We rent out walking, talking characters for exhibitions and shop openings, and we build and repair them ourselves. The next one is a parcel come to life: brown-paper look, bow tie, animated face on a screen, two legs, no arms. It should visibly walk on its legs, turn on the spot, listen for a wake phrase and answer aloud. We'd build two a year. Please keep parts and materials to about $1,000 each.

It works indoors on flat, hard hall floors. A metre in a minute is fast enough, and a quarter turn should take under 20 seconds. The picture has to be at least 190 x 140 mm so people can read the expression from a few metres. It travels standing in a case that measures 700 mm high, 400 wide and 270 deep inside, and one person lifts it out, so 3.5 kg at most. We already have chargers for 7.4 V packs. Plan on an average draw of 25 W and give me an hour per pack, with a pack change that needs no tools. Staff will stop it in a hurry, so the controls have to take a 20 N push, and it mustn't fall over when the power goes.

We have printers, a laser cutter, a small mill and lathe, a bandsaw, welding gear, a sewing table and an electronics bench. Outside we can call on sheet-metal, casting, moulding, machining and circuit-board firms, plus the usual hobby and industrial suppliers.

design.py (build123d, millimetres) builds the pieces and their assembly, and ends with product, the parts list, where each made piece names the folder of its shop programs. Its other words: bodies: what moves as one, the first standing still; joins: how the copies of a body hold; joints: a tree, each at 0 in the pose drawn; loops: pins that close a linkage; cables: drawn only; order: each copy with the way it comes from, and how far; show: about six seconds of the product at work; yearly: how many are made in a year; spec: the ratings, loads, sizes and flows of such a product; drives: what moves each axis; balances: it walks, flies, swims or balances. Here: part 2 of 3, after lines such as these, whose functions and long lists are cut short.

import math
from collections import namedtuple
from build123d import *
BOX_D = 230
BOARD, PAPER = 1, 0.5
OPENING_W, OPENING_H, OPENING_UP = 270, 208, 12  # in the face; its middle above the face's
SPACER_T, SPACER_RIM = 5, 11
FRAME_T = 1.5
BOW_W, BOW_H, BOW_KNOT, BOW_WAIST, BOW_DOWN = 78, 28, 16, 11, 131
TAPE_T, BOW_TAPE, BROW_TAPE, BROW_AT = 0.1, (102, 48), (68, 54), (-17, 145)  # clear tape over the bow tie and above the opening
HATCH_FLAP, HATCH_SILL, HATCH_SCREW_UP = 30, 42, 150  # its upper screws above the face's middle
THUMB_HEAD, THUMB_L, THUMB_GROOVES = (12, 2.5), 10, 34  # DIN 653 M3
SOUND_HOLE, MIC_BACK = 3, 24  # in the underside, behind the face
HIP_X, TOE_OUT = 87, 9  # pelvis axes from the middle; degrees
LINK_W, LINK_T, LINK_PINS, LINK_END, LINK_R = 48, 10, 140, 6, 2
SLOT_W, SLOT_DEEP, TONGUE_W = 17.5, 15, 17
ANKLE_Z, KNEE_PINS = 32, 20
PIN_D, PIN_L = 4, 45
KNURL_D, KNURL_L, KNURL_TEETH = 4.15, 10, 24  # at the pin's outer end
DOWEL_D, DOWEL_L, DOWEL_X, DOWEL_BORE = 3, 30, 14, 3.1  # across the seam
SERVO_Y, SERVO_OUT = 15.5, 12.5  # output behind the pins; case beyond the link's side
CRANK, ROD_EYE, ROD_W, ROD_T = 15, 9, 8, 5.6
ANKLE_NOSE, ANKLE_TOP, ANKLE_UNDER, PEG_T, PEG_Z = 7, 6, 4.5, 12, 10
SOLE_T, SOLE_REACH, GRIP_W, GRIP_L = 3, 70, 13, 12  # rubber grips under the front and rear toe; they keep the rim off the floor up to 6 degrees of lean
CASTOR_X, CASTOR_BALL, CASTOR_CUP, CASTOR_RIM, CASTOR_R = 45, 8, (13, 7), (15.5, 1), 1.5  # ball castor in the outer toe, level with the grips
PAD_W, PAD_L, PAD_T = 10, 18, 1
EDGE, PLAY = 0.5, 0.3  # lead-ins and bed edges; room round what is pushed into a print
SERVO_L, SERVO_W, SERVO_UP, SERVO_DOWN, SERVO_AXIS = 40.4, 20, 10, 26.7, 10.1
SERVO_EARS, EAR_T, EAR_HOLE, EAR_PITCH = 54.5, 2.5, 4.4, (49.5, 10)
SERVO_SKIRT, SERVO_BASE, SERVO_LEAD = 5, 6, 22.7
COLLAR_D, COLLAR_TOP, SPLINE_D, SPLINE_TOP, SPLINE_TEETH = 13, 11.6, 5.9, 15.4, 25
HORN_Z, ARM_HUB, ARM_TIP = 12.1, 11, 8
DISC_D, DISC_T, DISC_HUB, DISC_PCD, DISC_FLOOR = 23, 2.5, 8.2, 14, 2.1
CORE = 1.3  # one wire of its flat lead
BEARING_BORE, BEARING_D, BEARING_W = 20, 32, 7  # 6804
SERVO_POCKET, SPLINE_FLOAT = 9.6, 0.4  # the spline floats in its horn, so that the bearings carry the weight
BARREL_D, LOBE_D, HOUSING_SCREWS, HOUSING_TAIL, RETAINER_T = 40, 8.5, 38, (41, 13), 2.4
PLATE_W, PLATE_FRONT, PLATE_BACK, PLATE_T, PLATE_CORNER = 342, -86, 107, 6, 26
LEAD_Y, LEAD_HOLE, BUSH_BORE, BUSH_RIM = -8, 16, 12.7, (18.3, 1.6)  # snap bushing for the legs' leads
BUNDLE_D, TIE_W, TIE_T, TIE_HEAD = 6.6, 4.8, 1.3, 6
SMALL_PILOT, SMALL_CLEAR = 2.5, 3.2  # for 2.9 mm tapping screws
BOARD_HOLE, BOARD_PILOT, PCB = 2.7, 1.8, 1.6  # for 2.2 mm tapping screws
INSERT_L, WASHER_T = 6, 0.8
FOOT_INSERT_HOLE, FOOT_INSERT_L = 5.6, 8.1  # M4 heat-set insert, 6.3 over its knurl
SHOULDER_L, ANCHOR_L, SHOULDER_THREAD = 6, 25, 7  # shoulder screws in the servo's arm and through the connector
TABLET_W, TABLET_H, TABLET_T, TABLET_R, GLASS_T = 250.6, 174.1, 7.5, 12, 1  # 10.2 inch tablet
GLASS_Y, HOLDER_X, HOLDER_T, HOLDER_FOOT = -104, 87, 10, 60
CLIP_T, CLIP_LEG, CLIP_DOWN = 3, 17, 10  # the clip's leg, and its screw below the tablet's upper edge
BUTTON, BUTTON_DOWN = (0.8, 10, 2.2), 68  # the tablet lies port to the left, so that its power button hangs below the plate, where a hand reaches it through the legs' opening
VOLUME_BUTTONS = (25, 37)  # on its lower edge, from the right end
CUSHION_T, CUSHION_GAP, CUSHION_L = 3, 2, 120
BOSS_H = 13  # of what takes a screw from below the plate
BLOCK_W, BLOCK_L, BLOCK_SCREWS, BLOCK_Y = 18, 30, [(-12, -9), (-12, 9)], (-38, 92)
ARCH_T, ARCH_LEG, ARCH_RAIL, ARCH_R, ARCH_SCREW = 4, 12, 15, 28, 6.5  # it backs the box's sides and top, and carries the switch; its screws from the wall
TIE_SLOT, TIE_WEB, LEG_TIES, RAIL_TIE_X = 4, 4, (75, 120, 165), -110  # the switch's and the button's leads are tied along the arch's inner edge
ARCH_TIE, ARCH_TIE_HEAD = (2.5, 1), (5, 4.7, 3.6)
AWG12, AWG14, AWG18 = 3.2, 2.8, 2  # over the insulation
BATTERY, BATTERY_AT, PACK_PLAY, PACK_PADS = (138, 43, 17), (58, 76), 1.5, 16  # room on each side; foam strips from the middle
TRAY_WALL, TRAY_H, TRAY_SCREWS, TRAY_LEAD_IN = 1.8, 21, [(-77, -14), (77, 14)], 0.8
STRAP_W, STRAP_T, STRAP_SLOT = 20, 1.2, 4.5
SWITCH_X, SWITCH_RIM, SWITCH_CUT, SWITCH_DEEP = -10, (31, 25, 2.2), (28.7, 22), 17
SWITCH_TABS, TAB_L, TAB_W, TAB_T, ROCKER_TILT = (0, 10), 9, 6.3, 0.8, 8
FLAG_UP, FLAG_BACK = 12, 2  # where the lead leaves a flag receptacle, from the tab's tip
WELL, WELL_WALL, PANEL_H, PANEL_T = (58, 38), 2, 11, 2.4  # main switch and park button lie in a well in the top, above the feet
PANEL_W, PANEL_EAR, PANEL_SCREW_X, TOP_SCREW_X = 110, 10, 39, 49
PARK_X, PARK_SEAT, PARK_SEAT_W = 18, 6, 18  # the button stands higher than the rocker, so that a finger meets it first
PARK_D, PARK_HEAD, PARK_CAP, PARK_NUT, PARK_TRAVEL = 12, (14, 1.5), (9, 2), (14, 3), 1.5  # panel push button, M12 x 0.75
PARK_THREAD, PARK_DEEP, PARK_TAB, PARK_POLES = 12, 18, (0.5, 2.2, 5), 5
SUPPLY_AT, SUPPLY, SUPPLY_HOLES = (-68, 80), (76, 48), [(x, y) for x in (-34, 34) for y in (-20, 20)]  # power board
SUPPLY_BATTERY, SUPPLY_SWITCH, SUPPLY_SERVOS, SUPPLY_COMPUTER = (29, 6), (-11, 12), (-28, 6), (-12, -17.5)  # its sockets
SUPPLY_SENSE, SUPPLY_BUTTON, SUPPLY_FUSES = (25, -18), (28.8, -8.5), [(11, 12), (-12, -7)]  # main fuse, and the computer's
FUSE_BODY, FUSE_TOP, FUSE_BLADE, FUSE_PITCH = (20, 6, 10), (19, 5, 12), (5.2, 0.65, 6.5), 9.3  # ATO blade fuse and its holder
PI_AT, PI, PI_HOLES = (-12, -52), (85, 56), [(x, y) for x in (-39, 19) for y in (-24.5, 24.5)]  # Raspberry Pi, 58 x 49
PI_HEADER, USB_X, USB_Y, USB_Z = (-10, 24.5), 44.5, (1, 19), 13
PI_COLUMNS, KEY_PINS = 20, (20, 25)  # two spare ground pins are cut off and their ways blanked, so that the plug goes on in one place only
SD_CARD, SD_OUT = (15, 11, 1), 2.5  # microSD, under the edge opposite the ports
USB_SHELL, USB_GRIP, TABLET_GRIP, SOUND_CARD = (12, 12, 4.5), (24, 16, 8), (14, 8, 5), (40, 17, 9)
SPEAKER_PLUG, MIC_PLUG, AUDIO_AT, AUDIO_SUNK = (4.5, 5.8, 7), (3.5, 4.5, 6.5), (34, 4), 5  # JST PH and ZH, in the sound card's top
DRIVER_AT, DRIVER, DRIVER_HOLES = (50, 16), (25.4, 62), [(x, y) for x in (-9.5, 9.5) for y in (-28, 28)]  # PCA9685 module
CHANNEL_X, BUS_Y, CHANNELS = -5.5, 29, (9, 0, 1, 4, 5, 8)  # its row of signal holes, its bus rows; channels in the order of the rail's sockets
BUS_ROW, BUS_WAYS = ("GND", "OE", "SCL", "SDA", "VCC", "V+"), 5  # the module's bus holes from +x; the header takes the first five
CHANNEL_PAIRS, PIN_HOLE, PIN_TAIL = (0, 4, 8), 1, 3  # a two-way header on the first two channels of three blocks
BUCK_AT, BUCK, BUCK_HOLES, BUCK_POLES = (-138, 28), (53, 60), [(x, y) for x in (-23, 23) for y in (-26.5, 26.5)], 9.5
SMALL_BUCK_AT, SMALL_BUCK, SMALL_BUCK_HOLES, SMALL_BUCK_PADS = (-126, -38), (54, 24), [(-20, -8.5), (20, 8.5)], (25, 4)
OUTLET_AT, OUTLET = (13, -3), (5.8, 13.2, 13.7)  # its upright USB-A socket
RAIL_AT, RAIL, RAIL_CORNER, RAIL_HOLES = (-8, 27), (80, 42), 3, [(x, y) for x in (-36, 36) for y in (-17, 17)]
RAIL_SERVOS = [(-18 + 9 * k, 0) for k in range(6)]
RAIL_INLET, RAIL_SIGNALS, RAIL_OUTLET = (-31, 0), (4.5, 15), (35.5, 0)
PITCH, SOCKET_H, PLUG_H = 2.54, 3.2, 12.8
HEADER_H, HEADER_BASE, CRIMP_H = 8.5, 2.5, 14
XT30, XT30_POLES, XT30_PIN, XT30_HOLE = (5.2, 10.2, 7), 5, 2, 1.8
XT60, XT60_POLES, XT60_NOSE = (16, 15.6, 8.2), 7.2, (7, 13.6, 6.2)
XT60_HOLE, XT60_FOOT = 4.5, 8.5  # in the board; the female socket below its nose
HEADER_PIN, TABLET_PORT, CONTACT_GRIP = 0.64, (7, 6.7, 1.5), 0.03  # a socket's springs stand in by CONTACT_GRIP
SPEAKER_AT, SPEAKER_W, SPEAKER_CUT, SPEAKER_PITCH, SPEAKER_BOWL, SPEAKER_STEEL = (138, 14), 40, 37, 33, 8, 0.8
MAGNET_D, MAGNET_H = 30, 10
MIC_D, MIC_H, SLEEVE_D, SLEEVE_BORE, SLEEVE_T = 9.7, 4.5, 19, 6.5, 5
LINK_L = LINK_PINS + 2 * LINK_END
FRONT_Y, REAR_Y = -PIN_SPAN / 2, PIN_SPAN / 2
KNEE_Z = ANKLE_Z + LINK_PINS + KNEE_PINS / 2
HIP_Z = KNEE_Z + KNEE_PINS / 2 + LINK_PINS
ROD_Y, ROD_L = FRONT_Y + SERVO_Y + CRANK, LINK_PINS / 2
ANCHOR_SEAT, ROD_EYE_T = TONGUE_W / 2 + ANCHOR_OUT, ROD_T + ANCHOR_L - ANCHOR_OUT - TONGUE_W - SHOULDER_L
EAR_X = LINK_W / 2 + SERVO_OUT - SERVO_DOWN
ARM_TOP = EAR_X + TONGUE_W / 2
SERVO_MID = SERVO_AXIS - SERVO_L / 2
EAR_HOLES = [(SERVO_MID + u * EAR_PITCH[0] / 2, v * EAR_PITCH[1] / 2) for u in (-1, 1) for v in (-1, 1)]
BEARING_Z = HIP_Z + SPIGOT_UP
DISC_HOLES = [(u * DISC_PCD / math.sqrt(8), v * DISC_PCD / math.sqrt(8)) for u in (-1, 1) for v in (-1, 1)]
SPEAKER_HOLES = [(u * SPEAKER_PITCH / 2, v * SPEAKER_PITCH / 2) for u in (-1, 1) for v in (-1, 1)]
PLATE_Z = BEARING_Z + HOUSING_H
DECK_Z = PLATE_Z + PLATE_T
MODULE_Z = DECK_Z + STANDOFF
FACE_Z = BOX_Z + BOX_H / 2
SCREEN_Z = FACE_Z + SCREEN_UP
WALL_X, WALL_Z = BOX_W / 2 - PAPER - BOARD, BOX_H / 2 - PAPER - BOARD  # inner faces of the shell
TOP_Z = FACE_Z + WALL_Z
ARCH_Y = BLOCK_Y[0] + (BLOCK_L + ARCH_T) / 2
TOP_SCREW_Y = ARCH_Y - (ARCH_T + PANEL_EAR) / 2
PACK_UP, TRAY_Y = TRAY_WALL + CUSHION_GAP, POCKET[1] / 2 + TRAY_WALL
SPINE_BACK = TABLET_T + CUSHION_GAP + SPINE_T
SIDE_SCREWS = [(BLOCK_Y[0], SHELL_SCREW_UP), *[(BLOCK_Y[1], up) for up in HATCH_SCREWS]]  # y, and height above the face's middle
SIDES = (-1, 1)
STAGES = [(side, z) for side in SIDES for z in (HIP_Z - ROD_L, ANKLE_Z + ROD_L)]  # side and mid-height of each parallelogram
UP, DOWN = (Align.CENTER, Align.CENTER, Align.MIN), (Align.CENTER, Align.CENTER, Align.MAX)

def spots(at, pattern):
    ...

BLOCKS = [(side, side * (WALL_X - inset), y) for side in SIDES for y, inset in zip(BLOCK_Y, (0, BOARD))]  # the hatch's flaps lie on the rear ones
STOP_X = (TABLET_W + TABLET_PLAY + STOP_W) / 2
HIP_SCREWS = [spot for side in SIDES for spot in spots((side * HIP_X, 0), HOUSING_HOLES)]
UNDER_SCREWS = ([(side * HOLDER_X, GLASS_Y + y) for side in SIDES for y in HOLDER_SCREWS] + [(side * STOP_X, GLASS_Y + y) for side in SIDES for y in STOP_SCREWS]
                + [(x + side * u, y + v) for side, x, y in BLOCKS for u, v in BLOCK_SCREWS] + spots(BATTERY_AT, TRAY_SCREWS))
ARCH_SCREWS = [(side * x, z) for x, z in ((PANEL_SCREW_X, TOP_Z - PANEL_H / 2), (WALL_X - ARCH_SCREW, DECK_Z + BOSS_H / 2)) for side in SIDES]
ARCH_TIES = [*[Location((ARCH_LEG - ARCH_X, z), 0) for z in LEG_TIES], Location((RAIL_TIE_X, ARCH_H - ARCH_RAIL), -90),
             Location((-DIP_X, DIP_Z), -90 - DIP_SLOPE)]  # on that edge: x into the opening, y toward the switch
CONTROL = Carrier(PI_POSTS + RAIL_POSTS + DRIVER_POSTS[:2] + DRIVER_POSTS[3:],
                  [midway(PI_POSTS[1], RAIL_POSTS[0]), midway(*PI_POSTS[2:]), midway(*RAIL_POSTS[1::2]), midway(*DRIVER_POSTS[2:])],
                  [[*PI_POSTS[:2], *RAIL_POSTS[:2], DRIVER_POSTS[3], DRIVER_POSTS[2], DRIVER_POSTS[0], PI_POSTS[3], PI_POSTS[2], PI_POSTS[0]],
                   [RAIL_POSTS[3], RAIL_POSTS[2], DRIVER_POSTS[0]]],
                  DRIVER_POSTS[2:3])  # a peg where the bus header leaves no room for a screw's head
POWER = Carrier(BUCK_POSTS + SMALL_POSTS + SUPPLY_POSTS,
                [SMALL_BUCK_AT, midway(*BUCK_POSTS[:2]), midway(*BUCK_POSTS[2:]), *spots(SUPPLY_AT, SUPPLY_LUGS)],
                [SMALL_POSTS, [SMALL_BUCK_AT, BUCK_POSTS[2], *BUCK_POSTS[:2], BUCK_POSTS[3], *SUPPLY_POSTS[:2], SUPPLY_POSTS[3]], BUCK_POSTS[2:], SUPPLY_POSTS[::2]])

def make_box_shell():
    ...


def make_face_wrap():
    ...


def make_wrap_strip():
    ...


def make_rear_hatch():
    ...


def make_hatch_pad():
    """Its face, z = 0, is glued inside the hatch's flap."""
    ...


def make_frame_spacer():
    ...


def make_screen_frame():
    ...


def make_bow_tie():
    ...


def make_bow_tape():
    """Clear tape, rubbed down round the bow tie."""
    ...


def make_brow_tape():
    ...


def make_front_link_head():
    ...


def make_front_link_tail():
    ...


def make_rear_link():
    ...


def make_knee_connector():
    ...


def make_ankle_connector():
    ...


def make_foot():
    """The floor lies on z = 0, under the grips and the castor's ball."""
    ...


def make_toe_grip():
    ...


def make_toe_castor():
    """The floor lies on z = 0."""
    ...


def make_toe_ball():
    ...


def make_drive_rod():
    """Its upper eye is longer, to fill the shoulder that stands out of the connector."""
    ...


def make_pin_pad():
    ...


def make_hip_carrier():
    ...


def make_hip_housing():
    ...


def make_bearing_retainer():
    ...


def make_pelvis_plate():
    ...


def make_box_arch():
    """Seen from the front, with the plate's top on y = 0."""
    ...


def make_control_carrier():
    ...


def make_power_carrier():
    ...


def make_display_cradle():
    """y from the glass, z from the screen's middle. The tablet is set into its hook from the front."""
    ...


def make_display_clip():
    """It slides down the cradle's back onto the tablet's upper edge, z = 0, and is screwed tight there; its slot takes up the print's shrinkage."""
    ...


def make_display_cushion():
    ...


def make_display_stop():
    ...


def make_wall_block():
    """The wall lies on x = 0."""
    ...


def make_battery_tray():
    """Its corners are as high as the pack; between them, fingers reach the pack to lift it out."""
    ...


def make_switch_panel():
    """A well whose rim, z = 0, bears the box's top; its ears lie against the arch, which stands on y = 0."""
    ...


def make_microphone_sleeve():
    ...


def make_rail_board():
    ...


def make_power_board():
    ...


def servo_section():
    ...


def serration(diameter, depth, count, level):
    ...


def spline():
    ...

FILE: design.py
def make_servo_case():
    with BuildPart() as case:
        extrude(Pos(0, 0, -SERVO_SKIRT) * servo_section(), amount=SERVO_SKIRT + SERVO_UP)
        chamfer(case.faces().sort_by(Axis.Z)[-1].edges(), 0.6)
        with BuildSketch():
            with Locations((SERVO_MID, 0)):
                RectangleRounded(SERVO_EARS, SERVO_W, 1.6)
            with Locations(*EAR_HOLES):
                Circle(EAR_HOLE / 2, mode=Mode.SUBTRACT)
        extrude(amount=EAR_T)
        with BuildSketch(Plane.XY.offset(SERVO_UP)):
            Circle(COLLAR_D / 2)
            with Locations((-8, 0)):
                Circle(5)
        extrude(amount=COLLAR_TOP - SERVO_UP)
        with Locations((0, 0, COLLAR_TOP)):
            Hole(SPLINE_D / 2 + 0.05, 8)
    return case.part


def make_servo_middle():
    with BuildPart() as middle:
        extrude(Pos(0, 0, SERVO_BASE - SERVO_DOWN) * servo_section(), amount=SERVO_DOWN - SERVO_BASE - SERVO_SKIRT)
    return middle.part


def make_servo_base():
    with BuildPart() as base:
        extrude(Pos(0, 0, -SERVO_DOWN) * servo_section(), amount=SERVO_BASE)
        chamfer(base.faces().sort_by(Axis.Z)[0].edges(), 0.8)
        with Locations((SERVO_AXIS, 0, -SERVO_LEAD)):  # the lead's grommet
            Box(2.4, 5.5, 3.6)
        with Locations((SERVO_MID, 0, -SERVO_DOWN)):  # its four case screws
            with GridLocations(SERVO_L - 6.5, SERVO_W - 6.5, 2, 2):
                Hole(1.9, 1.5)
                with Locations((0, 0, 0.4)):
                    Cylinder(1.6, 1.1, align=UP)
    return base.part


def make_servo_output():
    with BuildPart() as output:
        with Locations((0, 0, HORN_Z)):
            Cylinder(SPLINE_D / 2, HORN_Z - COLLAR_TOP + 8, align=DOWN)
        extrude(spline(), amount=SPLINE_TOP - HORN_Z)
        with Locations((0, 0, SPLINE_TOP)):
            Hole(1.5, 8)
    return output.part


def make_servo_arm():
    with BuildPart() as arm:
        with BuildSketch(Plane.XY.offset(HORN_Z)):
            Circle(ARM_HUB / 2)
            SlotCenterPoint((0, CRANK / 2), (0, CRANK), ARM_TIP)
        extrude(amount=ARM_TOP - HORN_Z)
        extrude(spline(), amount=SPLINE_TOP - HORN_Z, mode=Mode.SUBTRACT)
        Hole(SMALL_CLEAR / 2, 2 * ARM_TOP)
        with Locations((0, CRANK, 0)):
            Hole(1.5, 2 * ARM_TOP)
    return arm.part


def make_servo_disc():
    top = SPLINE_TOP + DISC_FLOOR
    with BuildPart() as disc:
        with Locations((0, 0, top)):
            Cylinder(DISC_D / 2, DISC_T, align=DOWN)
            Cylinder(DISC_HUB / 2, top - HORN_Z, align=DOWN)
            Hole(SMALL_CLEAR / 2)
            with Locations(*DISC_HOLES):
                Hole(1.5)
        extrude(spline(), amount=SPLINE_TOP - HORN_Z, mode=Mode.SUBTRACT)
    return disc.part


# ---------------------------------------------------------------- bought: electrics

def gripping(nose):
    """The socket for a plug's nose of this length, width and height."""
    return nose[0], nose[1] - CONTACT_GRIP, nose[2] - CONTACT_GRIP


def make_tablet():
    """The glass lies on z = 0; the port is at -x, the power button at +x, and the volume buttons on the lower edge."""
    with BuildPart() as tablet:
        with BuildSketch(Plane.XY.offset(-GLASS_T)):
            RectangleRounded(TABLET_W, TABLET_H, TABLET_R)
        extrude(amount=GLASS_T - TABLET_T)
        chamfer(tablet.faces().sort_by(Axis.Z)[0].edges(), 1.5)
        with Locations((-TABLET_W / 2, 0, -TABLET_T / 2)):
            Box(*gripping(TABLET_PORT), align=(Align.MIN, Align.CENTER, Align.CENTER), mode=Mode.SUBTRACT)
        with Locations((TABLET_W / 2, -BUTTON_DOWN, -TABLET_T / 2), *[Location((TABLET_W / 2 - x, -TABLET_H / 2, -TABLET_T / 2), (0, 0, -90)) for x in VOLUME_BUTTONS]):
            Box(*BUTTON, align=(Align.MIN, Align.CENTER, Align.CENTER))
    return tablet.part


def make_tablet_glass():
    with BuildPart() as glass:
        with BuildSketch():
            RectangleRounded(TABLET_W, TABLET_H, TABLET_R)
        extrude(amount=-GLASS_T)
    return glass.part


def straight_plug(shell, grip):
    """A plug that points to -x from the face of its port."""
    with BuildPart() as stick:
        Box(*grip, align=(Align.MIN, Align.CENTER, Align.CENTER))
        fillet(stick.edges().filter_by(Axis.X), 1.5)
        Box(*shell, align=(Align.MAX, Align.CENTER, Align.CENTER))
    return stick.part


def make_tablet_plug():
    return straight_plug(TABLET_PORT, TABLET_GRIP)


def make_usb_plug():
    return straight_plug(USB_SHELL, USB_GRIP)


def audio_plug(size, grip=0):
    """A two-way plug with its key rib; z = 0 is its socket's mouth."""
    with BuildPart() as plug:
        with Locations((0, 0, -AUDIO_SUNK)):
            Box(size[0] - grip, size[1] - grip, size[2], align=UP)
            Box(size[0] / 2 + 0.8, 1, size[2], align=(Align.MIN, Align.CENTER, Align.MIN))
    return plug.part


def make_sound_card():
    with BuildPart() as card:
        add(straight_plug(USB_SHELL, SOUND_CARD))
        for side, size in zip(SIDES, (MIC_PLUG, SPEAKER_PLUG)):
            with Locations((AUDIO_AT[0], side * AUDIO_AT[1], SOUND_CARD[2] / 2)):
                add(audio_plug(size, CONTACT_GRIP), mode=Mode.SUBTRACT)
    return card.part


def module(size, holes, parts):
    """A bought board with its larger parts, each x, y, length, width, height."""
    with BuildPart() as board:
        with BuildSketch():
            RectangleRounded(*size, 2)
            with Locations(*holes):
                Circle(BOARD_HOLE / 2, mode=Mode.SUBTRACT)
        extrude(amount=PCB)
        for x, y, *box in parts:
            with Locations((x, y, PCB)):
                Box(*box, align=UP)
    return board.part


def header_spot(number):
    """Where a pin of the computer's header lies, from the header's middle."""
    column, row = divmod(number - 1, 2)
    return (column + 0.5 - PI_COLUMNS / 2) * PITCH, (row - 0.5) * PITCH


HEADER_PINS = [header_spot(number) for number in range(1, 2 * PI_COLUMNS + 1) if number not in KEY_PINS]


def make_header_plug():
    """It covers the whole header; its origin lies on the board."""
    with BuildPart() as housing:
        with Locations((0, 0, HEADER_BASE)):
            Box(PI_COLUMNS * PITCH, 2 * PITCH, CRIMP_H, align=UP)
            with Locations(*HEADER_PINS):
                Box(HEADER_PIN - CONTACT_GRIP, HEADER_PIN - CONTACT_GRIP, HEADER_H - 1, align=UP, mode=Mode.SUBTRACT)
    return housing.part


def channel_y(channel):
    """The driver's sixteen channels stand in four blocks, a pitch apart."""
    return (9 - channel - channel // 4) * PITCH


def bus_x(name):
    return ((len(BUS_ROW) - 1) / 2 - BUS_ROW.index(name)) * PITCH


def make_computer():
    with BuildPart() as computer:
        add(module(PI, PI_HOLES, [(-11, -2, 17, 17, 2), (-31, -25, 9, 6, 3.2), (-17, -25, 7, 6, 3), (-3.5, -25, 7, 6, 3)]))
        with Locations((*PI_HEADER, PCB)):
            Box(PI_COLUMNS * PITCH, 2 * PITCH, HEADER_BASE, align=UP)
            with Locations(*HEADER_PINS):
                Box(HEADER_PIN, HEADER_PIN, HEADER_H, align=UP)
        with Locations((-PI[0] / 2 - SD_OUT, 0, 0)):
            Box(*SD_CARD, align=(Align.MIN, Align.CENTER, Align.MAX))
    return computer.part


def make_computer_ports():
    with BuildPart() as ports:
        with Locations((USB_X, 0, PCB)):
            Box(17, PI[1] - 4, 1, align=(Align.MAX, Align.CENTER, Align.MIN))
            with Locations((0, -18, 0)):  # Ethernet
                Box(21, 16, 13.5, align=(Align.MAX, Align.CENTER, Align.MIN))
            with Locations(*[(0, y, 0) for y in USB_Y]):
                Box(17, 14.5, 16, align=(Align.MAX, Align.CENTER, Align.MIN))
        with Locations(*[(USB_X, y, z) for y in USB_Y for z in (USB_Z - 8, USB_Z)]):  # USB-A
            Box(*gripping(USB_SHELL), align=(Align.MAX, Align.CENTER, Align.CENTER), mode=Mode.SUBTRACT)
    return ports.part


def make_computer_cooler():
    with BuildPart() as cooler:
        with Locations((-11, -1, PCB + 2)):
            Box(46, 36, 10, align=UP)
            with Locations((-14.5, 0, 2)):
                with GridLocations(0, 4, 1, 8):
                    Box(17, 2.5, 8, align=UP, mode=Mode.SUBTRACT)
            with Locations((8, 0, 10)):  # blower
                Hole(12, 7)
                Cylinder(6, 7, align=DOWN)
    return cooler.part


def make_servo_driver():
    with BuildPart() as driver:
        add(module(DRIVER, DRIVER_HOLES, [(8.5, 0, 7.5, 8, 9), (1, 2, 4.4, 9.7, 1.1), (8, 15, 8, 8, 11)]))
        with BuildSketch():  # signal, V+ and ground of each channel, and the bus at either end
            with Locations(*[(CHANNEL_X - row * PITCH, channel_y(channel)) for channel in range(16) for row in range(3)],
                           *[(bus_x(name), end * BUS_Y) for name in BUS_ROW for end in SIDES]):
                Circle(PIN_HOLE / 2)
        extrude(amount=PCB, mode=Mode.SUBTRACT)
    return driver.part


def make_servo_converter():
    sinks = [(side * 20, 0, 2, 42, 22) for side in SIDES] + [(side * 22.5, y, 7, 1.5, 22) for side in SIDES for y in range(-20, 21, 8)]
    terminals = [(0, end * (BUCK[1] / 2 - 5), 2 * BUCK_POLES + 1, 10, 14) for end in SIDES]
    return module(BUCK, BUCK_HOLES, sinks + terminals + [(0, 0, 24, 12, 23), (0, -13, 30, 10, 16), (0, 13, 30, 10, 16)])


def make_computer_converter():
    with BuildPart() as converter:
        add(module(SMALL_BUCK, SMALL_BUCK_HOLES, [(0, 3, 13, 13, 10), (-15, 3, 8, 8, 10), (20, -7.5, 6, 6, 8), (-5, -7.5, 10, 6, 4.5), (*OUTLET_AT, *OUTLET)]))
        with Locations((*OUTLET_AT, PCB + OUTLET[2])):
            Box(*gripping(USB_SHELL)[::-1], align=DOWN, mode=Mode.SUBTRACT)
    return converter.part


def pin_socket(ways, tail=0):
    """Polarised header, 2.54 mm pitch along x; pin 1 lies at -x and the locking wall at -y, as on the board's print."""
    with BuildPart() as socket:
        Box(ways * PITCH, 5.8, SOCKET_H, align=UP)
        with Locations((0, -2.4, 0)):
            Box((ways - 1) * PITCH, 1, 11, align=UP)
        with Locations((0, 0, -tail)):
            with GridLocations(PITCH, 0, ways, 1):
                Box(HEADER_PIN, HEADER_PIN, 10.5 + tail, align=UP)
    return socket.part


def pin_plug(ways):
    with BuildPart() as plug:
        with Locations((0, 0.45, SOCKET_H)):
            Box(ways * PITCH + 0.4, 4.7, PLUG_H, align=UP)
        with Locations((0, 0, SOCKET_H)):
            with GridLocations(PITCH, 0, ways, 1):
                Box(HEADER_PIN - CONTACT_GRIP, HEADER_PIN - CONTACT_GRIP, 8, align=UP, mode=Mode.SUBTRACT)
    return plug.part


def make_rail_socket():  # XT30
    with BuildPart() as socket:
        Box(*XT30, align=UP)
        with GridLocations(0, XT30_POLES, 1, 2):
            Cylinder(XT30_PIN / 2, XT30[2] + 5, align=UP)
    return socket.part


def make_rail_plug():  # XT30
    with BuildPart() as plug:
        with Locations((0, 0, XT30[2])):
            Box(*XT30, align=UP)
            with GridLocations(0, XT30_POLES, 1, 2):
                Cylinder((XT30_PIN - CONTACT_GRIP) / 2, 5.5, align=UP, mode=Mode.SUBTRACT)
    return plug.part


def make_battery():
    with BuildPart() as battery:
        Box(*BATTERY, align=UP)
        fillet(battery.edges().filter_by(Axis.X), 2)
    return battery.part


def xt60_male():
    """Its shroud opens toward +x."""
    with BuildPart() as shroud:
        Box(*XT60, align=(Align.MAX, Align.CENTER, Align.CENTER))
        fillet(shroud.edges().filter_by(Axis.X), 1.5)
        Box(*gripping(XT60_NOSE), align=(Align.MAX, Align.CENTER, Align.CENTER), mode=Mode.SUBTRACT)
    return shroud.part


def xt60_female(length):
    return straight_plug(XT60_NOSE, (length, *XT60[1:]))


def make_battery_strap():
    y, top = BATTERY[1] / 2, PACK_UP + BATTERY[2]
    with BuildPart() as strap:
        with BuildSketch(Plane.YZ):
            inside = Polygon((-y, -PLATE_T), (y, -PLATE_T), (y, top), (-y, top), align=None)
            offset(amount=STRAP_T)
            add(inside, mode=Mode.SUBTRACT)
        extrude(amount=STRAP_W / 2, both=True)
    return strap.part


def make_fuse_holder():
    with BuildPart() as holder:
        Box(*FUSE_BODY, align=UP)
        with Locations((0, 0, FUSE_BODY[2])):
            with GridLocations(FUSE_PITCH, 0, 2, 1):
                Box(FUSE_BLADE[0], FUSE_BLADE[1] - CONTACT_GRIP, FUSE_BLADE[2] + EDGE, align=DOWN, mode=Mode.SUBTRACT)
    return holder.part


def make_fuse():  # ATO blade
    with BuildPart() as fuse:
        with Locations((0, 0, FUSE_BODY[2])):
            Box(*FUSE_TOP, align=UP)
            with GridLocations(FUSE_PITCH, 0, 2, 1):
                Box(*FUSE_BLADE, align=DOWN)
    return fuse.part


def make_park_button():
    """Its head seats on z = 0."""
    with BuildPart() as body:
        Cylinder(PARK_HEAD[0] / 2, PARK_HEAD[1], align=UP)
        chamfer(body.edges().sort_by(Axis.Z)[-1], 0.8)
        Cylinder(PARK_D / 2, PARK_THREAD, align=DOWN)
        Cylinder(PARK_D / 2 - 1, PARK_DEEP, align=DOWN)
        with Locations((0, 0, -PARK_DEEP)):
            with GridLocations(PARK_POLES, 0, 2, 1):
                Box(*PARK_TAB, align=DOWN)
        with Locations((0, 0, PARK_HEAD[1])):
            Hole(PARK_CAP[0] / 2 + 0.1, PARK_HEAD[1] + 1 + PARK_TRAVEL)
    return body.part


def make_park_cap():
    with BuildPart() as cap:
        with Locations((0, 0, -1)):
            Cylinder(PARK_CAP[0] / 2, 1 + PARK_HEAD[1] + PARK_CAP[1], align=UP)
        fillet(cap.edges().sort_by(Axis.Z)[-1], 0.25)
    return cap.part


def make_park_nut():
    with BuildPart() as nut:
        with BuildSketch(Plane.XY.offset(-PARK_SEAT)):
            RegularPolygon(PARK_NUT[0] / 2, 6, major_radius=False, rotation=90)
            Circle(PARK_D / 2, mode=Mode.SUBTRACT)
        extrude(amount=-PARK_NUT[1])
    return nut.part


def make_main_switch():
    length, width = SWITCH_CUT[0] - 0.4, SWITCH_CUT[1] - 0.3
    with BuildPart() as housing:
        Box(*SWITCH_RIM, align=UP)
        fillet(housing.edges().filter_by(Axis.Z), 1)
        Box(length, width, SWITCH_DEEP, align=DOWN)
        with BuildSketch(Plane.XZ):  # snap wedges
            Polygon((length / 2, -PANEL_T), (length / 2, -11), (length / 2 + 0.7, -PANEL_T), align=None)
            mirror(about=Plane.YZ)
        extrude(amount=5, both=True)
        with Locations((0, 0, -5.5)):
            Box(length - 2, width - 1.4, 10, align=UP, mode=Mode.SUBTRACT)
        with Locations(Location((0, 0, SWITCH_RIM[2] / 2), (90, 0, 0))):
            Cylinder(0.65, width - 0.5, mode=Mode.SUBTRACT)
        with Locations(*[(x, 0, -SWITCH_DEEP) for x in SWITCH_TABS]):
            Box(TAB_T, TAB_W, TAB_L, align=DOWN)
    return housing.part

def make_flag_receptacle():
    """Insulated, for a 6.3 mm tab whose tip lies at the origin."""
    with BuildPart() as flag:
        with Locations((0, 0, TAB_L - 1)):
            Box(4.5, 9, TAB_L + 4, align=DOWN)
        with Locations(Location((0, 0, -FLAG_BACK), (90, 0, 0))):
            Cylinder(2.9, FLAG_UP, align=UP)
        Box(TAB_T - CONTACT_GRIP, TAB_W, TAB_L, align=UP, mode=Mode.SUBTRACT)
    return flag.part


def make_lead_bushing():
    r, bore, (rim, high) = LEAD_HOLE / 2 - 0.1, BUSH_BORE / 2, BUSH_RIM
    with BuildPart() as bushing:
        with BuildSketch(Plane.XZ):
            Polygon((bore + EDGE, high), (bore, high - EDGE), (bore, -PLATE_T - 3), (bore + EDGE, -PLATE_T - 3.5), (r - EDGE, -PLATE_T - 3.5), (r + EDGE, -PLATE_T - 0.2),
                    (r, -PLATE_T - 0.2), (r, 0), (rim / 2, 0), (rim / 2, high), align=None)
        revolve(axis=Axis.Z)
        with Locations((0, 0, -1)):  # four fingers
            with PolarLocations(0, 2, 45, 180):
                Box(rim, 1.5, 2 * PLATE_T, align=DOWN, mode=Mode.SUBTRACT)
    return bushing.part


def make_lead_tie():
    with BuildPart() as tie:
        Cylinder(BUNDLE_D / 2 + TIE_T, TIE_W, align=UP)
        with Locations((0, -BUNDLE_D / 2, 0)):
            Box(TIE_HEAD + 2, TIE_HEAD + TIE_T, TIE_W, align=(Align.CENTER, Align.MAX, Align.MIN))
        Hole(BUNDLE_D / 2)
    return tie.part


def make_arch_tie():
    """Drawn tight round the web beside the arch's slot, and four leads on its edge, x = 0; z lies across the arch."""
    (width, thick), reach = ARCH_TIE, AWG12 + CORE
    side = [(-TIE_WEB, ARCH_T / 2), (AWG12 / 3, AWG12 + 0.2), (AWG12, AWG12 - 0.2), (reach, CORE)]
    with BuildPart() as tie:
        with BuildSketch(Plane.XZ):
            inside = Polygon(*[(x, -z) for x, z in side], *side[::-1], align=None)
            offset(amount=thick)
            add(inside, mode=Mode.SUBTRACT)
        extrude(amount=width / 2, both=True)
        with Locations((AWG12 / 2, 0, -AWG12 - thick / 2)):
            Box(*ARCH_TIE_HEAD, align=DOWN)
    return tie.part


def make_switch_rocker():
    r = SWITCH_CUT[0] / 2 - 1.4
    rise = 1.4 + r * math.tan(math.radians(ROCKER_TILT))
    with BuildPart() as rocker:
        with BuildSketch(Plane.XZ):
            Circle(r)
            Polygon((0, 1.4), (-r, rise), (-r, -2), (r, -2), (r, rise), align=None, mode=Mode.INTERSECT)
        extrude(amount=SWITCH_CUT[1] / 2 - 1, both=True)
        Cylinder(0.6, SWITCH_CUT[1] - 0.9, rotation=(90, 0, 0))
    return rocker.part


def make_speaker():
    """The flange's back lies on z = 0; the sound goes to +z."""
    r = SPEAKER_CUT / 2 - 1.5
    with BuildPart() as speaker:
        with BuildSketch():
            RectangleRounded(SPEAKER_W, SPEAKER_W, 3.5)
            Circle(r, mode=Mode.SUBTRACT)
            with Locations(*SPEAKER_HOLES):
                Circle(SMALL_CLEAR / 2, mode=Mode.SUBTRACT)
        extrude(amount=SPEAKER_STEEL)
        with BuildSketch(Plane.XZ):  # magnet, basket and cone
            Polygon((0, -SPEAKER_BOWL - MAGNET_H), (MAGNET_D / 2, -SPEAKER_BOWL - MAGNET_H), (MAGNET_D / 2, -SPEAKER_BOWL), (r - 0.5, -SPEAKER_BOWL), (r + 0.9, 0),
                    (r + 0.9, 2), (r - 3, 2), (6, -4.5), (3, -3), (0, -2.5), align=None)
        revolve(axis=Axis.Z)
        with Locations(*[(x, -MAGNET_D / 2, -SPEAKER_BOWL) for x in (-3, 3)]):  # solder tags
            Box(2.4, 5, 1.5, align=DOWN)
    return speaker.part


def make_microphone():
    """It listens toward -z."""
    with BuildPart() as capsule:
        Cylinder(MIC_D / 2, MIC_H, align=UP)
        chamfer(capsule.edges().filter_by(GeomType.CIRCLE), 0.25)
        Hole(0.6, 1)
        with Locations((0, 0, MIC_H)):
            with GridLocations(PITCH, 0, 2, 1):
                Cylinder(0.9, 0.4, align=UP)
    return capsule.part


# ---------------------------------------------------------------- bought: fasteners and bearings

def headed(d, length, head, high, socket=None, point=None):
    """A round-headed screw with a hexagon socket or a cross recess; point: the length of a tapping screw's tip."""
    tip, flat = (point, 0.1 * d) if point else (0.12 * d, 0.38 * d)
    with BuildPart() as screw:
        with BuildSketch(Plane.XZ):
            Polygon((0, -length), (flat, -length), (d / 2, tip - length), (d / 2, 0), (head / 2, 0), (head / 2, 0.45 * high), (0.3 * head, high), (0, high), align=None)
        revolve(axis=Axis.Z)
        with BuildSketch(Plane.XY.offset(high)):
            if socket:
                RegularPolygon(socket / 2, 6, major_radius=False)
            else:
                Rectangle(0.5 * head, 0.2 * d)
                Rectangle(0.2 * d, 0.5 * head)
        extrude(amount=-0.6 * high, mode=Mode.SUBTRACT)
    return screw.part


def tapping(d, length):
    return headed(d, length, 1.89 * d, 0.83 * d, point=0.8 * d)


def ring(bore, outside, height):
    with BuildPart() as piece:
        Cylinder(outside / 2, height, align=UP)
        Hole(bore / 2)
    return piece.part


def dowel(d, length):
    with BuildPart() as pin:
        Cylinder(d / 2, length, align=UP)
        chamfer(pin.edges().filter_by(GeomType.CIRCLE), 0.1 * d)
    return pin.part


def make_hinge_pin():
    with BuildPart() as pin:
        add(dowel(PIN_D, PIN_L))
        extrude(serration(KNURL_D, 0.15, KNURL_TEETH, PIN_L - 1), amount=-KNURL_L)
    return pin.part


def insert(d, hole, length):
    """A heat-set insert, drawn to the size of its hole."""
    with BuildPart() as bush:
        Cylinder(hole / 2, length, align=DOWN)
        Hole(d / 2)
    return bush.part


def make_foot_screw():  # ISO 10642 M4 x 16
    with BuildPart() as screw:
        with BuildSketch(Plane.XZ):
            Polygon((0, -16), (1.5, -16), (2, -15.5), (2, -2.48), (4.48, 0), (0, 0), align=None)
        revolve(axis=Axis.Z)
        with BuildSketch():
            RegularPolygon(1.25, 6, major_radius=False)
        extrude(amount=-1.5, mode=Mode.SUBTRACT)
    return screw.part


def make_thumb_screw():
    with BuildPart() as screw:
        Cylinder(THUMB_HEAD[0] / 2, THUMB_HEAD[1], align=UP)
        chamfer(screw.edges().filter_by(GeomType.CIRCLE), PLAY)
        with PolarLocations(THUMB_HEAD[0] / 2, THUMB_GROOVES):
            Box(0.6, 0.6, THUMB_HEAD[1], rotation=(0, 0, 45), align=UP, mode=Mode.SUBTRACT)
        Cylinder(1.5, THUMB_L, align=DOWN)
        chamfer(screw.faces().sort_by(Axis.Z)[0].edges(), PLAY)
    return screw.part


def shoulder_screw(length, neck):
    """Shoulder 4 x length, M3; z = 0 is the shoulder's end."""
    with BuildPart() as screw:
        with BuildSketch(Plane.XZ):
            Polygon((0, -SHOULDER_THREAD), (1.2, -SHOULDER_THREAD), (1.5, 0.3 - SHOULDER_THREAD), (1.5, -neck), (1.1, -neck), (1.1, 0), (2, 0), (2, length),
                    (3.5, length), (3.5, length + 2.7), (3.2, length + 3), (0, length + 3), align=None)
        revolve(axis=Axis.Z)
        with BuildSketch(Plane.XY.offset(length + 3)):
            RegularPolygon(1, 6, major_radius=False)
        extrude(amount=-1.5, mode=Mode.SUBTRACT)
    return screw.part


def locknut(d, flats, hexagon, height):  # ISO 10511
    with BuildPart() as nut:
        with BuildSketch():
            RegularPolygon(flats / 2, 6, major_radius=False)
        extrude(amount=hexagon)
        Cylinder(0.47 * flats, height, align=UP)
        Hole(d / 2)
    return nut.part


# ---------------------------------------------------------------- places

FLIP = Rot(180, 0, 0)
FACE = Pos(0, -BOX_D / 2, FACE_Z) * Rot(90, 0, 0)
TABLET = Pos(0, GLASS_Y, SCREEN_Z) * Rot(90, 0, 0)
PANEL = Pos(0, ARCH_Y, TOP_Z)
SWITCH = PANEL * Pos(SWITCH_X, 0, PANEL_T - PANEL_H) * Rot(0, 0, 180)
PARK = PANEL * Pos(PARK_X, 0, PARK_SEAT - PANEL_H)
ARCH = Pos(0, ARCH_Y, DECK_Z) * Rot(90, 0, 0)  # its middle plane
MIC = Pos(0, MIC_BACK - BOX_D / 2, FACE_Z - WALL_Z)
PACK = Pos(*BATTERY_AT, DECK_Z + PACK_UP)
TABLET_PLUG = TABLET * Pos(-TABLET_W / 2, 0, -TABLET_T / 2) * Rot(0, 0, 180)
HIP_SERVO = Plane((0, 0, PLATE_Z + EAR_T), (0, -1, 0), (0, 0, -1)).location


def hip(side):
    return Pos(side * HIP_X, 0, 0)


def leg(side):
    return hip(side) * Rot(0, 0, side * TOE_OUT)


def sole(side):
    return leg(side) * Pos(0, FRONT_Y, 0) * Rot(0, 0, 90 - 90 * side)


def front_link(side, z):
    """The right leg's front links are the left one's, turned over."""
    return leg(side) * Pos(0, FRONT_Y, z) * Rot(0, 90 + 90 * side, 0)


def leg_servo(side, z):
    return front_link(side, z) * Plane((EAR_X, SERVO_Y, 0), (0, 0, 1), (-1, 0, 0)).location


def sideways(side, out, y, z, way=1):
    """On a leg, out from its middle: z points to its outer side, or with way = -1 to its inner side."""
    return leg(side) * Plane((side * way * out, y, z), (0, 0, 1), (side * way, 0, 0)).location


def on_module(at, x=0, y=0, z=0):
    return Pos(at[0] + x, at[1] + y, MODULE_Z + z)


def on_rail(spot, turn=90):
    return on_module(RAIL_AT, *spot, PCB) * Rot(0, 0, turn)


def on_supply(spot, turn=0):
    return on_module(SUPPLY_AT, *spot, PCB) * Rot(0, 0, turn)


BATTERY_PLUG, SWITCH_PLUG = (on_supply(spot, turn) * Pos(0, 0, XT60[0]) * Rot(0, -90, 0) for spot, turn in ((SUPPLY_BATTERY, 0), (SUPPLY_SWITCH, -90)))
CONVERTER_PLUG = on_supply(SUPPLY_SERVOS) * Pos(0, 0, XT60_FOOT) * Rot(0, 90, 0)
BRANCH_PLUG = on_supply(SUPPLY_COMPUTER, 90) * Pos(0, 0, 2 * XT30[2]) * FLIP  # the live side of each pair is the female one
CARD = on_module(PI_AT, USB_X, USB_Y[1], USB_Z)
MIC_SOCKET, SPEAKER_SOCKET = (CARD * Pos(AUDIO_AT[0], side * AUDIO_AT[1], SOUND_CARD[2] / 2) for side in SIDES)
USB_PLUGS = [on_module(PI_AT, USB_X, USB_Y[0], USB_Z), on_module(SMALL_BUCK_AT, *OUTLET_AT, PCB + OUTLET[2]) * Rot(0, -90, 0)]  # the tablet's data and its supply
BUS = on_module(DRIVER_AT, (bus_x(BUS_ROW[0]) + bus_x(BUS_ROW[BUS_WAYS - 1])) / 2, -BUS_Y, PCB) * Rot(0, 0, 180)
CHANNEL_HEADERS = [on_module(DRIVER_AT, CHANNEL_X, channel_y(first) - PITCH / 2, PCB) * Rot(0, 0, -90) for first in CHANNEL_PAIRS]
TOP_SEATS = [Pos(side * TOP_SCREW_X, TOP_SCREW_Y, TOP_Z) for side in SIDES]
HATCH_SEATS = [Pos(side * (WALL_X - BOARD), BLOCK_Y[1], FACE_Z + HATCH_SCREW_UP) * Rot(0, 90 * side, 0) for side in SIDES]
SHELL_SEATS = [Pos(x, y, DECK_Z + BOSS_H / 2) * Rot(0, 90 * side, 0) for side, x, y in BLOCKS] + TOP_SEATS + HATCH_SEATS
SIDE_FACES = [Pos(side * (WALL_X + BOARD), y, FACE_Z + up) * Rot(0, 90 * side, 0) for y, up in SIDE_SCREWS for side in SIDES]
SHELL_FACES, HATCH_FACES = SIDE_FACES[:2] + [seat * Pos(0, 0, BOARD) for seat in TOP_SEATS], SIDE_FACES[2:]
SERVOS = [leg_servo(*stage) for stage in STAGES] + [hip(side) * HIP_SERVO for side in SIDES]
OUTPUTS = SERVOS[:4] + [leg(side) * HIP_SERVO for side in SIDES]
PINS = [(side, y, z + end * ROD_L) for side, z in STAGES for y in (FRONT_Y, REAR_Y) for end in (1, -1)]
PADS = [(n, y, end) for n in range(4) for y in (FRONT_Y, REAR_Y) for end in (1, -1)  # stage, link and end whose pin is taped over
        if (n % 2 or (y, end) == (FRONT_Y, -1)) and (n, y, end) != (1, FRONT_Y, -1)]

if __name__ == "__main__":
    head, tail, rear, rod, pad = make_front_link_head(), make_front_link_tail(), make_rear_link(), make_drive_rod(), make_pin_pad()
    knee, ankle, foot = make_knee_connector(), make_ankle_connector(), make_foot()
    carrier, housing, retainer = make_hip_carrier(), make_hip_housing(), make_bearing_retainer()
    cradle, cushion, stop, block = make_display_cradle(), make_display_cushion(), make_display_stop(), make_wall_block()
    case, middle, base, output, arm, disc = make_servo_case(), make_servo_middle(), make_servo_base(), make_servo_output(), make_servo_arm(), make_servo_disc()
    servo_screw, plate_screw, small_screw = tapping(3.5, 13), tapping(3.5, 16), tapping(2.9, 13)
    horn_screw, board_screw, clip_screw, short_screw = headed(3, 8, 5.7, 1.65, socket=2), tapping(2.2, 6.5), tapping(2.9, 9.5), headed(2.5, 12, 5, 2.1)
    rod_screw, rod_bolt, foot_screw = shoulder_screw(SHOULDER_L, 1.5), shoulder_screw(ANCHOR_L, WASHER_T), make_foot_screw()
    washer, nut, rod_nut = ring(SMALL_CLEAR, 9, WASHER_T), locknut(2.5, 5, 2, 2.75), locknut(3, 5.5, 2.4, 4)
    pin, seam_dowel, block_insert, foot_insert = make_hinge_pin(), dowel(DOWEL_D, DOWEL_L), insert(3, 4, INSERT_L), insert(4, FOOT_INSERT_HOLE, FOOT_INSERT_L)
    toe_grip, toe_castor, toe_ball, clip, usb_plug = make_toe_grip(), make_toe_castor(), make_toe_ball(), make_display_clip(), make_usb_plug()
    hatch_pad, thumb_screw, arch_tie, fuse_holder = make_hatch_pad(), make_thumb_screw(), make_arch_tie(), make_fuse_holder()
    inner_ring, outer_ring = ring(BEARING_BORE, 23.8, BEARING_W), ring(23.9, BEARING_D, BEARING_W)
    servo_socket, servo_plug, channel_socket, channel_plug, flag = pin_socket(3), pin_plug(3), pin_socket(2, PIN_TAIL), pin_plug(2), make_flag_receptacle()
    assembly = Compound(children=[
        Pos(0, 0, PLATE_Z) * make_pelvis_plate(),  # Pelvis plate-1
        FACE * Pos(0, 0, -PAPER) * make_box_shell(),  # Box shell-1
        FACE * make_face_wrap(),  # Face wrap-1
        FACE * make_wrap_strip(),  # Wrap strip-1
        FACE * Pos(0, OPENING_UP, -PAPER - BOARD - SPACER_T) * make_frame_spacer(),  # Frame spacer-1
        FACE * Pos(0, OPENING_UP, -PAPER - BOARD - SPACER_T - FRAME_T) * make_screen_frame(),  # Screen frame-1
        FACE * Pos(0, -BOW_DOWN, 0) * make_bow_tie(),  # Bow tie-1
        FACE * Pos(0, -BOW_DOWN, 0) * make_bow_tape(),  # Bow tape-1
        FACE * Pos(*BROW_AT, 0) * make_brow_tape(),  # Brow tape-1
        Rot(0, 0, 180) * FACE * make_rear_hatch(),  # Rear hatch-1
        *[Pos(x, y, DECK_Z) * Rot(0, 0, 90 - 90 * s) * block for s, x, y in BLOCKS],  # Wall block
        *[place * hatch_pad for place in HATCH_SEATS],  # Hatch pad
        *[place * block_insert for place in SHELL_SEATS],  # Block insert
        *[place * washer for place in SHELL_FACES + HATCH_FACES],  # Shell washer
        *[place * Pos(0, 0, WASHER_T) * horn_screw for place in SHELL_FACES],  # Shell screw
        *[place * Pos(0, 0, WASHER_T) * thumb_screw for place in HATCH_FACES],  # Hatch screw
        ARCH * Pos(0, 0, -ARCH_T / 2) * make_box_arch(),  # Box arch-1
        *[ARCH * place * arch_tie for place in ARCH_TIES],  # Arch tie
        *[Pos(x, ARCH_Y + ARCH_T / 2, z) * Rot(-90, 0, 0) * small_screw for x, z in ARCH_SCREWS],  # Arch screw
        *[front_link(s, z) * head for s, z in STAGES],  # Front link head
        *[front_link(s, z) * tail for s, z in STAGES],  # Front link tail
        *[front_link(s, z) * Pos(u * DOWEL_X, 0, -DOWEL_L / 2) * seam_dowel for s, z in STAGES for u in SIDES],  # Seam dowel
        *[leg(s) * Pos(0, REAR_Y, z) * rear for s, z in STAGES],  # Rear link
        *[sideways(s, -PIN_L / 2, y, z) * pin for s, y, z in PINS],  # Hinge pin
        *[sideways(STAGES[n][0], LINK_W / 2, y, STAGES[n][1] + end * (LINK_L - PAD_L) / 2, way) * pad for n, y, end in PADS for way in SIDES],  # Pin pad
        *[leg(s) * Pos(0, 0, KNEE_Z) * knee for s in SIDES],  # Knee connector
        *[leg(s) * Pos(0, 0, ANKLE_Z) * ankle for s in SIDES],  # Ankle connector
        *[sole(s) * foot for s in SIDES],  # Foot
        *[sole(s) * Pos(0, end * (SOLE_REACH - GRIP_L / 2), 0) * toe_grip for s in SIDES for end in SIDES],  # Toe grip
        *[sole(s) * Pos(CASTOR_X, 0, 0) * toe_castor for s in SIDES],  # Toe castor
        *[sole(s) * Pos(CASTOR_X, 0, 0) * toe_ball for s in SIDES],  # Toe ball
        *[leg(s) * Pos(0, FRONT_Y, PEG_Z) * FLIP * foot_insert for s in SIDES],  # Foot insert
        *[leg(s) * Pos(0, FRONT_Y, SOLE_T + EDGE) * FLIP * foot_screw for s in SIDES],  # Foot screw
        *[place * case for place in SERVOS],  # Servo case
        *[place * middle for place in SERVOS],  # Servo middle
        *[place * base for place in SERVOS],  # Servo base
        *[place * output for place in OUTPUTS],  # Servo output
        *[place * Pos(u, v, EAR_T) * servo_screw for place in SERVOS[:4] for u, v in EAR_HOLES],  # Servo screw
        *[place * Pos(u, v, 0) * FLIP * servo_screw for place in SERVOS[4:] for u, v in EAR_HOLES],  # Servo screw
        *[place * arm for place in OUTPUTS[:4]],  # Servo arm
        *[place * Pos(0, 0, SPLINE_FLOAT) * disc for place in OUTPUTS[4:]],  # Servo disc
        *[place * Pos(0, 0, ARM_TOP) * horn_screw for place in OUTPUTS[:4]],  # Horn screw
        *[sideways(s, (TONGUE_W + SHOULDER_L - ROD_T) / 2, ROD_Y, z) * rod for s, z in STAGES],  # Drive rod
        *[sideways(s, TONGUE_W / 2, ROD_Y, z) * rod_screw for s, z in STAGES],  # Rod screw
        *[sideways(s, -ANCHOR_SEAT, ROD_Y, z + ROD_L) * rod_bolt for s, z in STAGES],  # Rod bolt
        *[sideways(s, ANCHOR_SEAT, ROD_Y, z + ROD_L, -1) * washer for s, z in STAGES],  # Rod washer
        *[sideways(s, ANCHOR_SEAT + WASHER_T, ROD_Y, z + ROD_L, -1) * rod_nut for s, z in STAGES],  # Rod nut
        *[leg(s) * Pos(0, 0, HIP_Z) * carrier for s in SIDES],  # Hip carrier
        *[leg(s) * Pos(x, y, BEARING_Z + 2 * BEARING_W + DISC_T) * small_screw for s in SIDES for x, y in DISC_HOLES],  # Disc screw
        *[hip(s) * Pos(0, 0, BEARING_Z) * housing for s in SIDES],  # Hip housing
        *[hip(s) * Pos(0, 0, BEARING_Z + k * BEARING_W) * inner_ring for s in SIDES for k in (1, 0)],  # Bearing inner ring
        *[hip(s) * Pos(0, 0, BEARING_Z + k * BEARING_W) * outer_ring for s in SIDES for k in (1, 0)],  # Bearing outer ring
        *[hip(s) * Pos(0, 0, BEARING_Z - RETAINER_T) * retainer for s in SIDES],  # Bearing retainer
        *[Pos(x, y, BEARING_Z - RETAINER_T) * FLIP * small_screw for x, y in HIP_SCREWS],  # Retainer screw
        *[Pos(x, y, DECK_Z) * plate_screw for x, y in HIP_SCREWS],  # Plate screw
        *[Pos(x, y, PLATE_Z) * FLIP * plate_screw for x, y in UNDER_SCREWS],  # Plate screw
        *[Pos(s * HOLDER_X, GLASS_Y, SCREEN_Z) * cradle for s in SIDES],  # Display cradle
        *[TABLET * Pos(s * HOLDER_X, 0, -TABLET_T - CUSHION_GAP) * cushion for s in SIDES],  # Display cushion
        *[Pos(s * HOLDER_X, GLASS_Y, SCREEN_Z + TABLET_H / 2) * clip for s in SIDES],  # Display clip
        *[Pos(s * HOLDER_X, GLASS_Y + SPINE_BACK + CLIP_T, SCREEN_Z + TABLET_H / 2 - CLIP_DOWN) * Rot(-90, 0, 0) * clip_screw for s in SIDES],  # Clip screw
        *[Pos(s * STOP_X, GLASS_Y, DECK_Z) * stop for s in SIDES],  # Display stop
        TABLET * make_tablet(),  # Tablet-1
        TABLET * make_tablet_glass(),  # Tablet glass-1
        TABLET_PLUG * make_tablet_plug(),  # Tablet plug-1
        on_module(PI_AT) * make_computer(),  # Computer-1
        on_module(PI_AT) * make_computer_ports(),  # Computer ports-1
        on_module(PI_AT) * make_computer_cooler(),  # Computer cooler-1
        *[place * usb_plug for place in USB_PLUGS],  # USB plug
        CARD * make_sound_card(),  # Sound card-1
        SPEAKER_SOCKET * audio_plug(SPEAKER_PLUG),  # Speaker plug-1
        MIC_SOCKET * audio_plug(MIC_PLUG),  # Microphone plug-1
        on_module(PI_AT, *PI_HEADER, PCB) * make_header_plug(),  # Header plug-1
        on_module(DRIVER_AT) * make_servo_driver(),  # Servo driver-1
        BUS * pin_socket(BUS_WAYS, PIN_TAIL),  # Bus socket-1
        BUS * pin_plug(BUS_WAYS),  # Bus plug-1
        *[place * channel_socket for place in CHANNEL_HEADERS],  # Channel socket
        *[place * channel_plug for place in CHANNEL_HEADERS],  # Channel plug
        on_module(BUCK_AT) * make_servo_converter(),  # Servo converter-1
        on_module(SMALL_BUCK_AT) * make_computer_converter(),  # Computer converter-1
        on_module(RAIL_AT) * make_rail_board(),  # Rail board-1
        *[on_rail(spot) * servo_socket for spot in RAIL_SERVOS],  # Servo socket
        *[on_rail(spot) * servo_plug for spot in RAIL_SERVOS],  # Servo plug
        on_rail(RAIL_SIGNALS, 0) * pin_socket(6),  # Signal socket-1
        on_rail(RAIL_SIGNALS, 0) * pin_plug(6),  # Signal plug-1
        on_rail(RAIL_OUTLET) * pin_socket(2),  # Outlet socket-1
        on_rail(RAIL_OUTLET) * pin_plug(2),  # Outlet plug-1
        on_rail(RAIL_INLET, 0) * make_rail_socket(),  # Rail socket-1
        on_rail(RAIL_INLET, 0) * make_rail_plug(),  # Rail plug-1
        Pos(0, 0, DECK_Z) * make_control_carrier(),  # Control carrier-1
        Pos(0, 0, DECK_Z) * make_power_carrier(),  # Power carrier-1
        *[Pos(x, y, MODULE_Z + PCB) * board_screw for x, y in CONTROL.posts + POWER.posts],  # Board screw
        *[Pos(x, y, PLATE_Z) * FLIP * small_screw for x, y in CONTROL.lugs + POWER.lugs],  # Carrier screw
        *[Pos(x, y, PLATE_Z - SPEAKER_STEEL) * FLIP * short_screw for x, y in spots(SPEAKER_AT, SPEAKER_HOLES)],  # Short screw
        *[Pos(x, y, DECK_Z) * nut for x, y in spots(SPEAKER_AT, SPEAKER_HOLES)],  # Nut
        Pos(*BATTERY_AT, DECK_Z) * make_battery_tray(),  # Battery tray-1
        *[Pos(*BATTERY_AT, DECK_Z) * Pos(0, s * PACK_PADS, TRAY_WALL) * Rot(0, 0, 90) * cushion for s in SIDES],  # Battery pad
        PACK * make_battery(),  # Battery-1
        Pos(*BATTERY_AT, DECK_Z) * make_battery_strap(),  # Battery strap-1
        on_module(SUPPLY_AT) * make_power_board(),  # Power board-1
        BATTERY_PLUG * xt60_male(),  # Battery socket-1
        BATTERY_PLUG * xt60_female(XT60[0]),  # Battery plug-1
        SWITCH_PLUG * xt60_male(),  # Switch socket-1
        SWITCH_PLUG * xt60_female(XT60[0]),  # Switch plug-1
        CONVERTER_PLUG * xt60_female(XT60_FOOT),  # Converter socket-1
        CONVERTER_PLUG * xt60_male(),  # Converter plug-1
        BRANCH_PLUG * make_rail_plug(),  # Branch socket-1
        BRANCH_PLUG * make_rail_socket(),  # Branch plug-1
        on_supply(SUPPLY_SENSE) * pin_socket(3),  # Sense socket-1
        on_supply(SUPPLY_SENSE) * pin_plug(3),  # Sense plug-1
        on_supply(SUPPLY_BUTTON) * pin_socket(2),  # Button socket-1
        on_supply(SUPPLY_BUTTON) * pin_plug(2),  # Button plug-1
        *[on_supply(spot) * fuse_holder for spot in SUPPLY_FUSES],  # Fuse holder
        on_supply(SUPPLY_FUSES[0]) * make_fuse(),  # Fuse-1
        on_supply(SUPPLY_FUSES[1]) * make_fuse(),  # Branch fuse-1
        PANEL * make_switch_panel(),  # Switch panel-1
        SWITCH * make_main_switch(),  # Main switch-1

        SWITCH * Pos(0, 0, SWITCH_RIM[2] / 2) * Rot(0, -ROCKER_TILT, 0) * make_switch_rocker(),  # Switch rocker-1
        *[SWITCH * Pos(x, 0, -SWITCH_DEEP - TAB_L) * flag for x in SWITCH_TABS],  # Flag receptacle
        PARK * make_park_button(),  # Park button-1
        PARK * make_park_cap(),  # Park cap-1
        PARK * make_park_nut(),  # Park nut-1
        Pos(0, LEAD_Y, DECK_Z) * make_lead_bushing(),  # Lead bushing-1
        Pos(0, LEAD_Y, DECK_Z + BUSH_RIM[1]) * make_lead_tie(),  # Lead tie-1
        Pos(*SPEAKER_AT, PLATE_Z) * FLIP * Rot(0, 0, 180) * make_speaker(),  # Speaker-1
        MIC * make_microphone_sleeve(),  # Microphone sleeve-1
        MIC * make_microphone(),  # Microphone-1
    ])


# ---------------------------------------------------------------- product

def made(folder, material, finish):
    return {"folder": folder, "material": material, "finish": finish}


def unit(name, material, finish, grams, **more):
    return {"bought": name, "material": material, "finish": finish, "grams": grams, **more}


def m3(start, end, male=False):
    return [{"male": male, "d": 3, "pitch": 0.5, "from": start, "to": end}]


def named(piece, group=0, count=1, after=0):
    """The copies of a piece that belong to one group of count."""
    return [f"{piece}-{after + group * count + k + 1}" for k in range(count)]


def point(place, *xyz):
    return [round(v, 3) for v in (place * Pos(*xyz)).position]


def way(place, *xyz):
    return [round(v, 5) for v in (place * Pos(*xyz)).position - place.position]


def put(copies, direction, travel=30):
    return {"put": copies, "from": list(direction), "travel": travel}


def group(name, steps, direction, travel=30):
    return [{"group": name, "steps": steps}, put(["@" + name], direction, travel)]


def servo(n):
    return [f"Servo {part}-{n + 1}" for part in ("case", "middle", "base", "output")]


ABOVE, BELOW, AHEAD, BEHIND, RIGHT, LEFT = (0, 0, 1), (0, 0, -1), (0, -1, 0), (0, 1, 0), (1, 0, 0), (-1, 0, 0)
KRAFT, BLACK, GREY, DARK = "#c4a472 paper", "#161616 plastic", "#8c8d8f plastic", "#3a3a3a plastic"
SERVO = "hobby servo standard 60 g, digital, metal gears, 6 V, 2.26 N m, 500 mm lead"
DISPLAY = "tablet 10.2 inch, 2160 x 1620, with its own cell, USB 5 V"
COMPUTER = "Raspberry Pi 5 computer with fan cooler, 5.1 V 12 W"
CASTOR = "ball castor 8, cup 13, steel ball, 4 kg"
PUSH = "push button M12 x 0.75, momentary, 2 A, with nut for panels to 6 mm"
ROCKER = "rocker switch 31 x 25, 1-pole, 30 A 12 V DC"
LEAD = "USB Y lead 0.4 m with moulded plugs, one branch for data only and one for supply"
TAPE, TAPED, WASHER = "clear packing tape", "#8a7450 clear", "large washer M3, 9 x 0.8, ISO 7093"

pieces = {
    "Box shell": made("box_shell", "card", KRAFT),
    "Face wrap": made("face_wrap", "card", KRAFT),
    "Wrap strip": made("wrap_strip", "card", KRAFT),
    "Rear hatch": made("rear_hatch", "card", KRAFT),
    "Hatch pad": made("hatch_pad", "PETG", BLACK),
    "Frame spacer": made("frame_spacer", "foam", "#c4a472 foam"),
    "Screen frame": made("screen_frame", "card", "#1c1c1c paper"),
    "Bow tie": made("bow_tie", "card", "#3a3436 paper"),
    "Pelvis plate": made("pelvis_plate", "plywood", "plywood"),
    "Box arch": made("box_arch", "plywood", "plywood"),
    "Front link head": made("front_link_head", "PETG", BLACK),
    "Front link tail": made("front_link_tail", "PETG", BLACK),
    "Rear link": made("rear_link", "PETG", BLACK),
    "Knee connector": made("knee_connector", "PETG", GREY),
    "Ankle connector": made("ankle_connector", "PETG", "#646464 plastic"),
    "Foot": made("foot", "PETG", DARK),
    "Toe grip": made("toe_grip", "rubber NR", "black rubber"),
    "Drive rod": made("drive_rod", "PETG", BLACK),
    "Pin pad": made("pin_pad", "foam", "#e4ebdf foam"),
    "Hip carrier": made("hip_carrier", "PETG", GREY),
    "Hip housing": made("hip_housing", "PETG", BLACK),
    "Bearing retainer": made("bearing_retainer", "PETG", BLACK),
    "Display cradle": made("display_cradle", "PETG", BLACK),
    "Display cushion": made("display_cushion", "foam", "dark grey foam"),
    "Battery pad": made("display_cushion", "foam", "black foam"),
    "Display clip": made("display_clip", "PETG", BLACK),
    "Control carrier": made("control_carrier", "PETG", BLACK),
    "Power carrier": made("power_carrier", "PETG", BLACK),
    "Display stop": made("display_stop", "PETG", BLACK),
    "Wall block": made("wall_block", "PETG", BLACK),
    "Battery tray": made("battery_tray", "PETG", BLACK),
    "Switch panel": made("switch_panel", "PETG", BLACK),
    "Microphone sleeve": made("microphone_sleeve", "foam", "dark grey foam"),
    "Rail board": made("rail_board", "FR4", "green"),
    "Power board": made("power_board", "FR4", "green"),
    "Bow tape": unit(TAPE + ", 48 x 102", "pet", TAPED, 0.3),
    "Brow tape": unit(TAPE + ", 54 x 68", "pet", TAPED, 0.2),
    "Toe castor": unit(CASTOR, "zinc steel", "blackened steel", 5.1),
    "Toe ball": unit(CASTOR, "bearing steel", "chrome", 2.1),
    "Servo case": unit(SERVO, "pa6, glass-filled", "black plastic", 22),
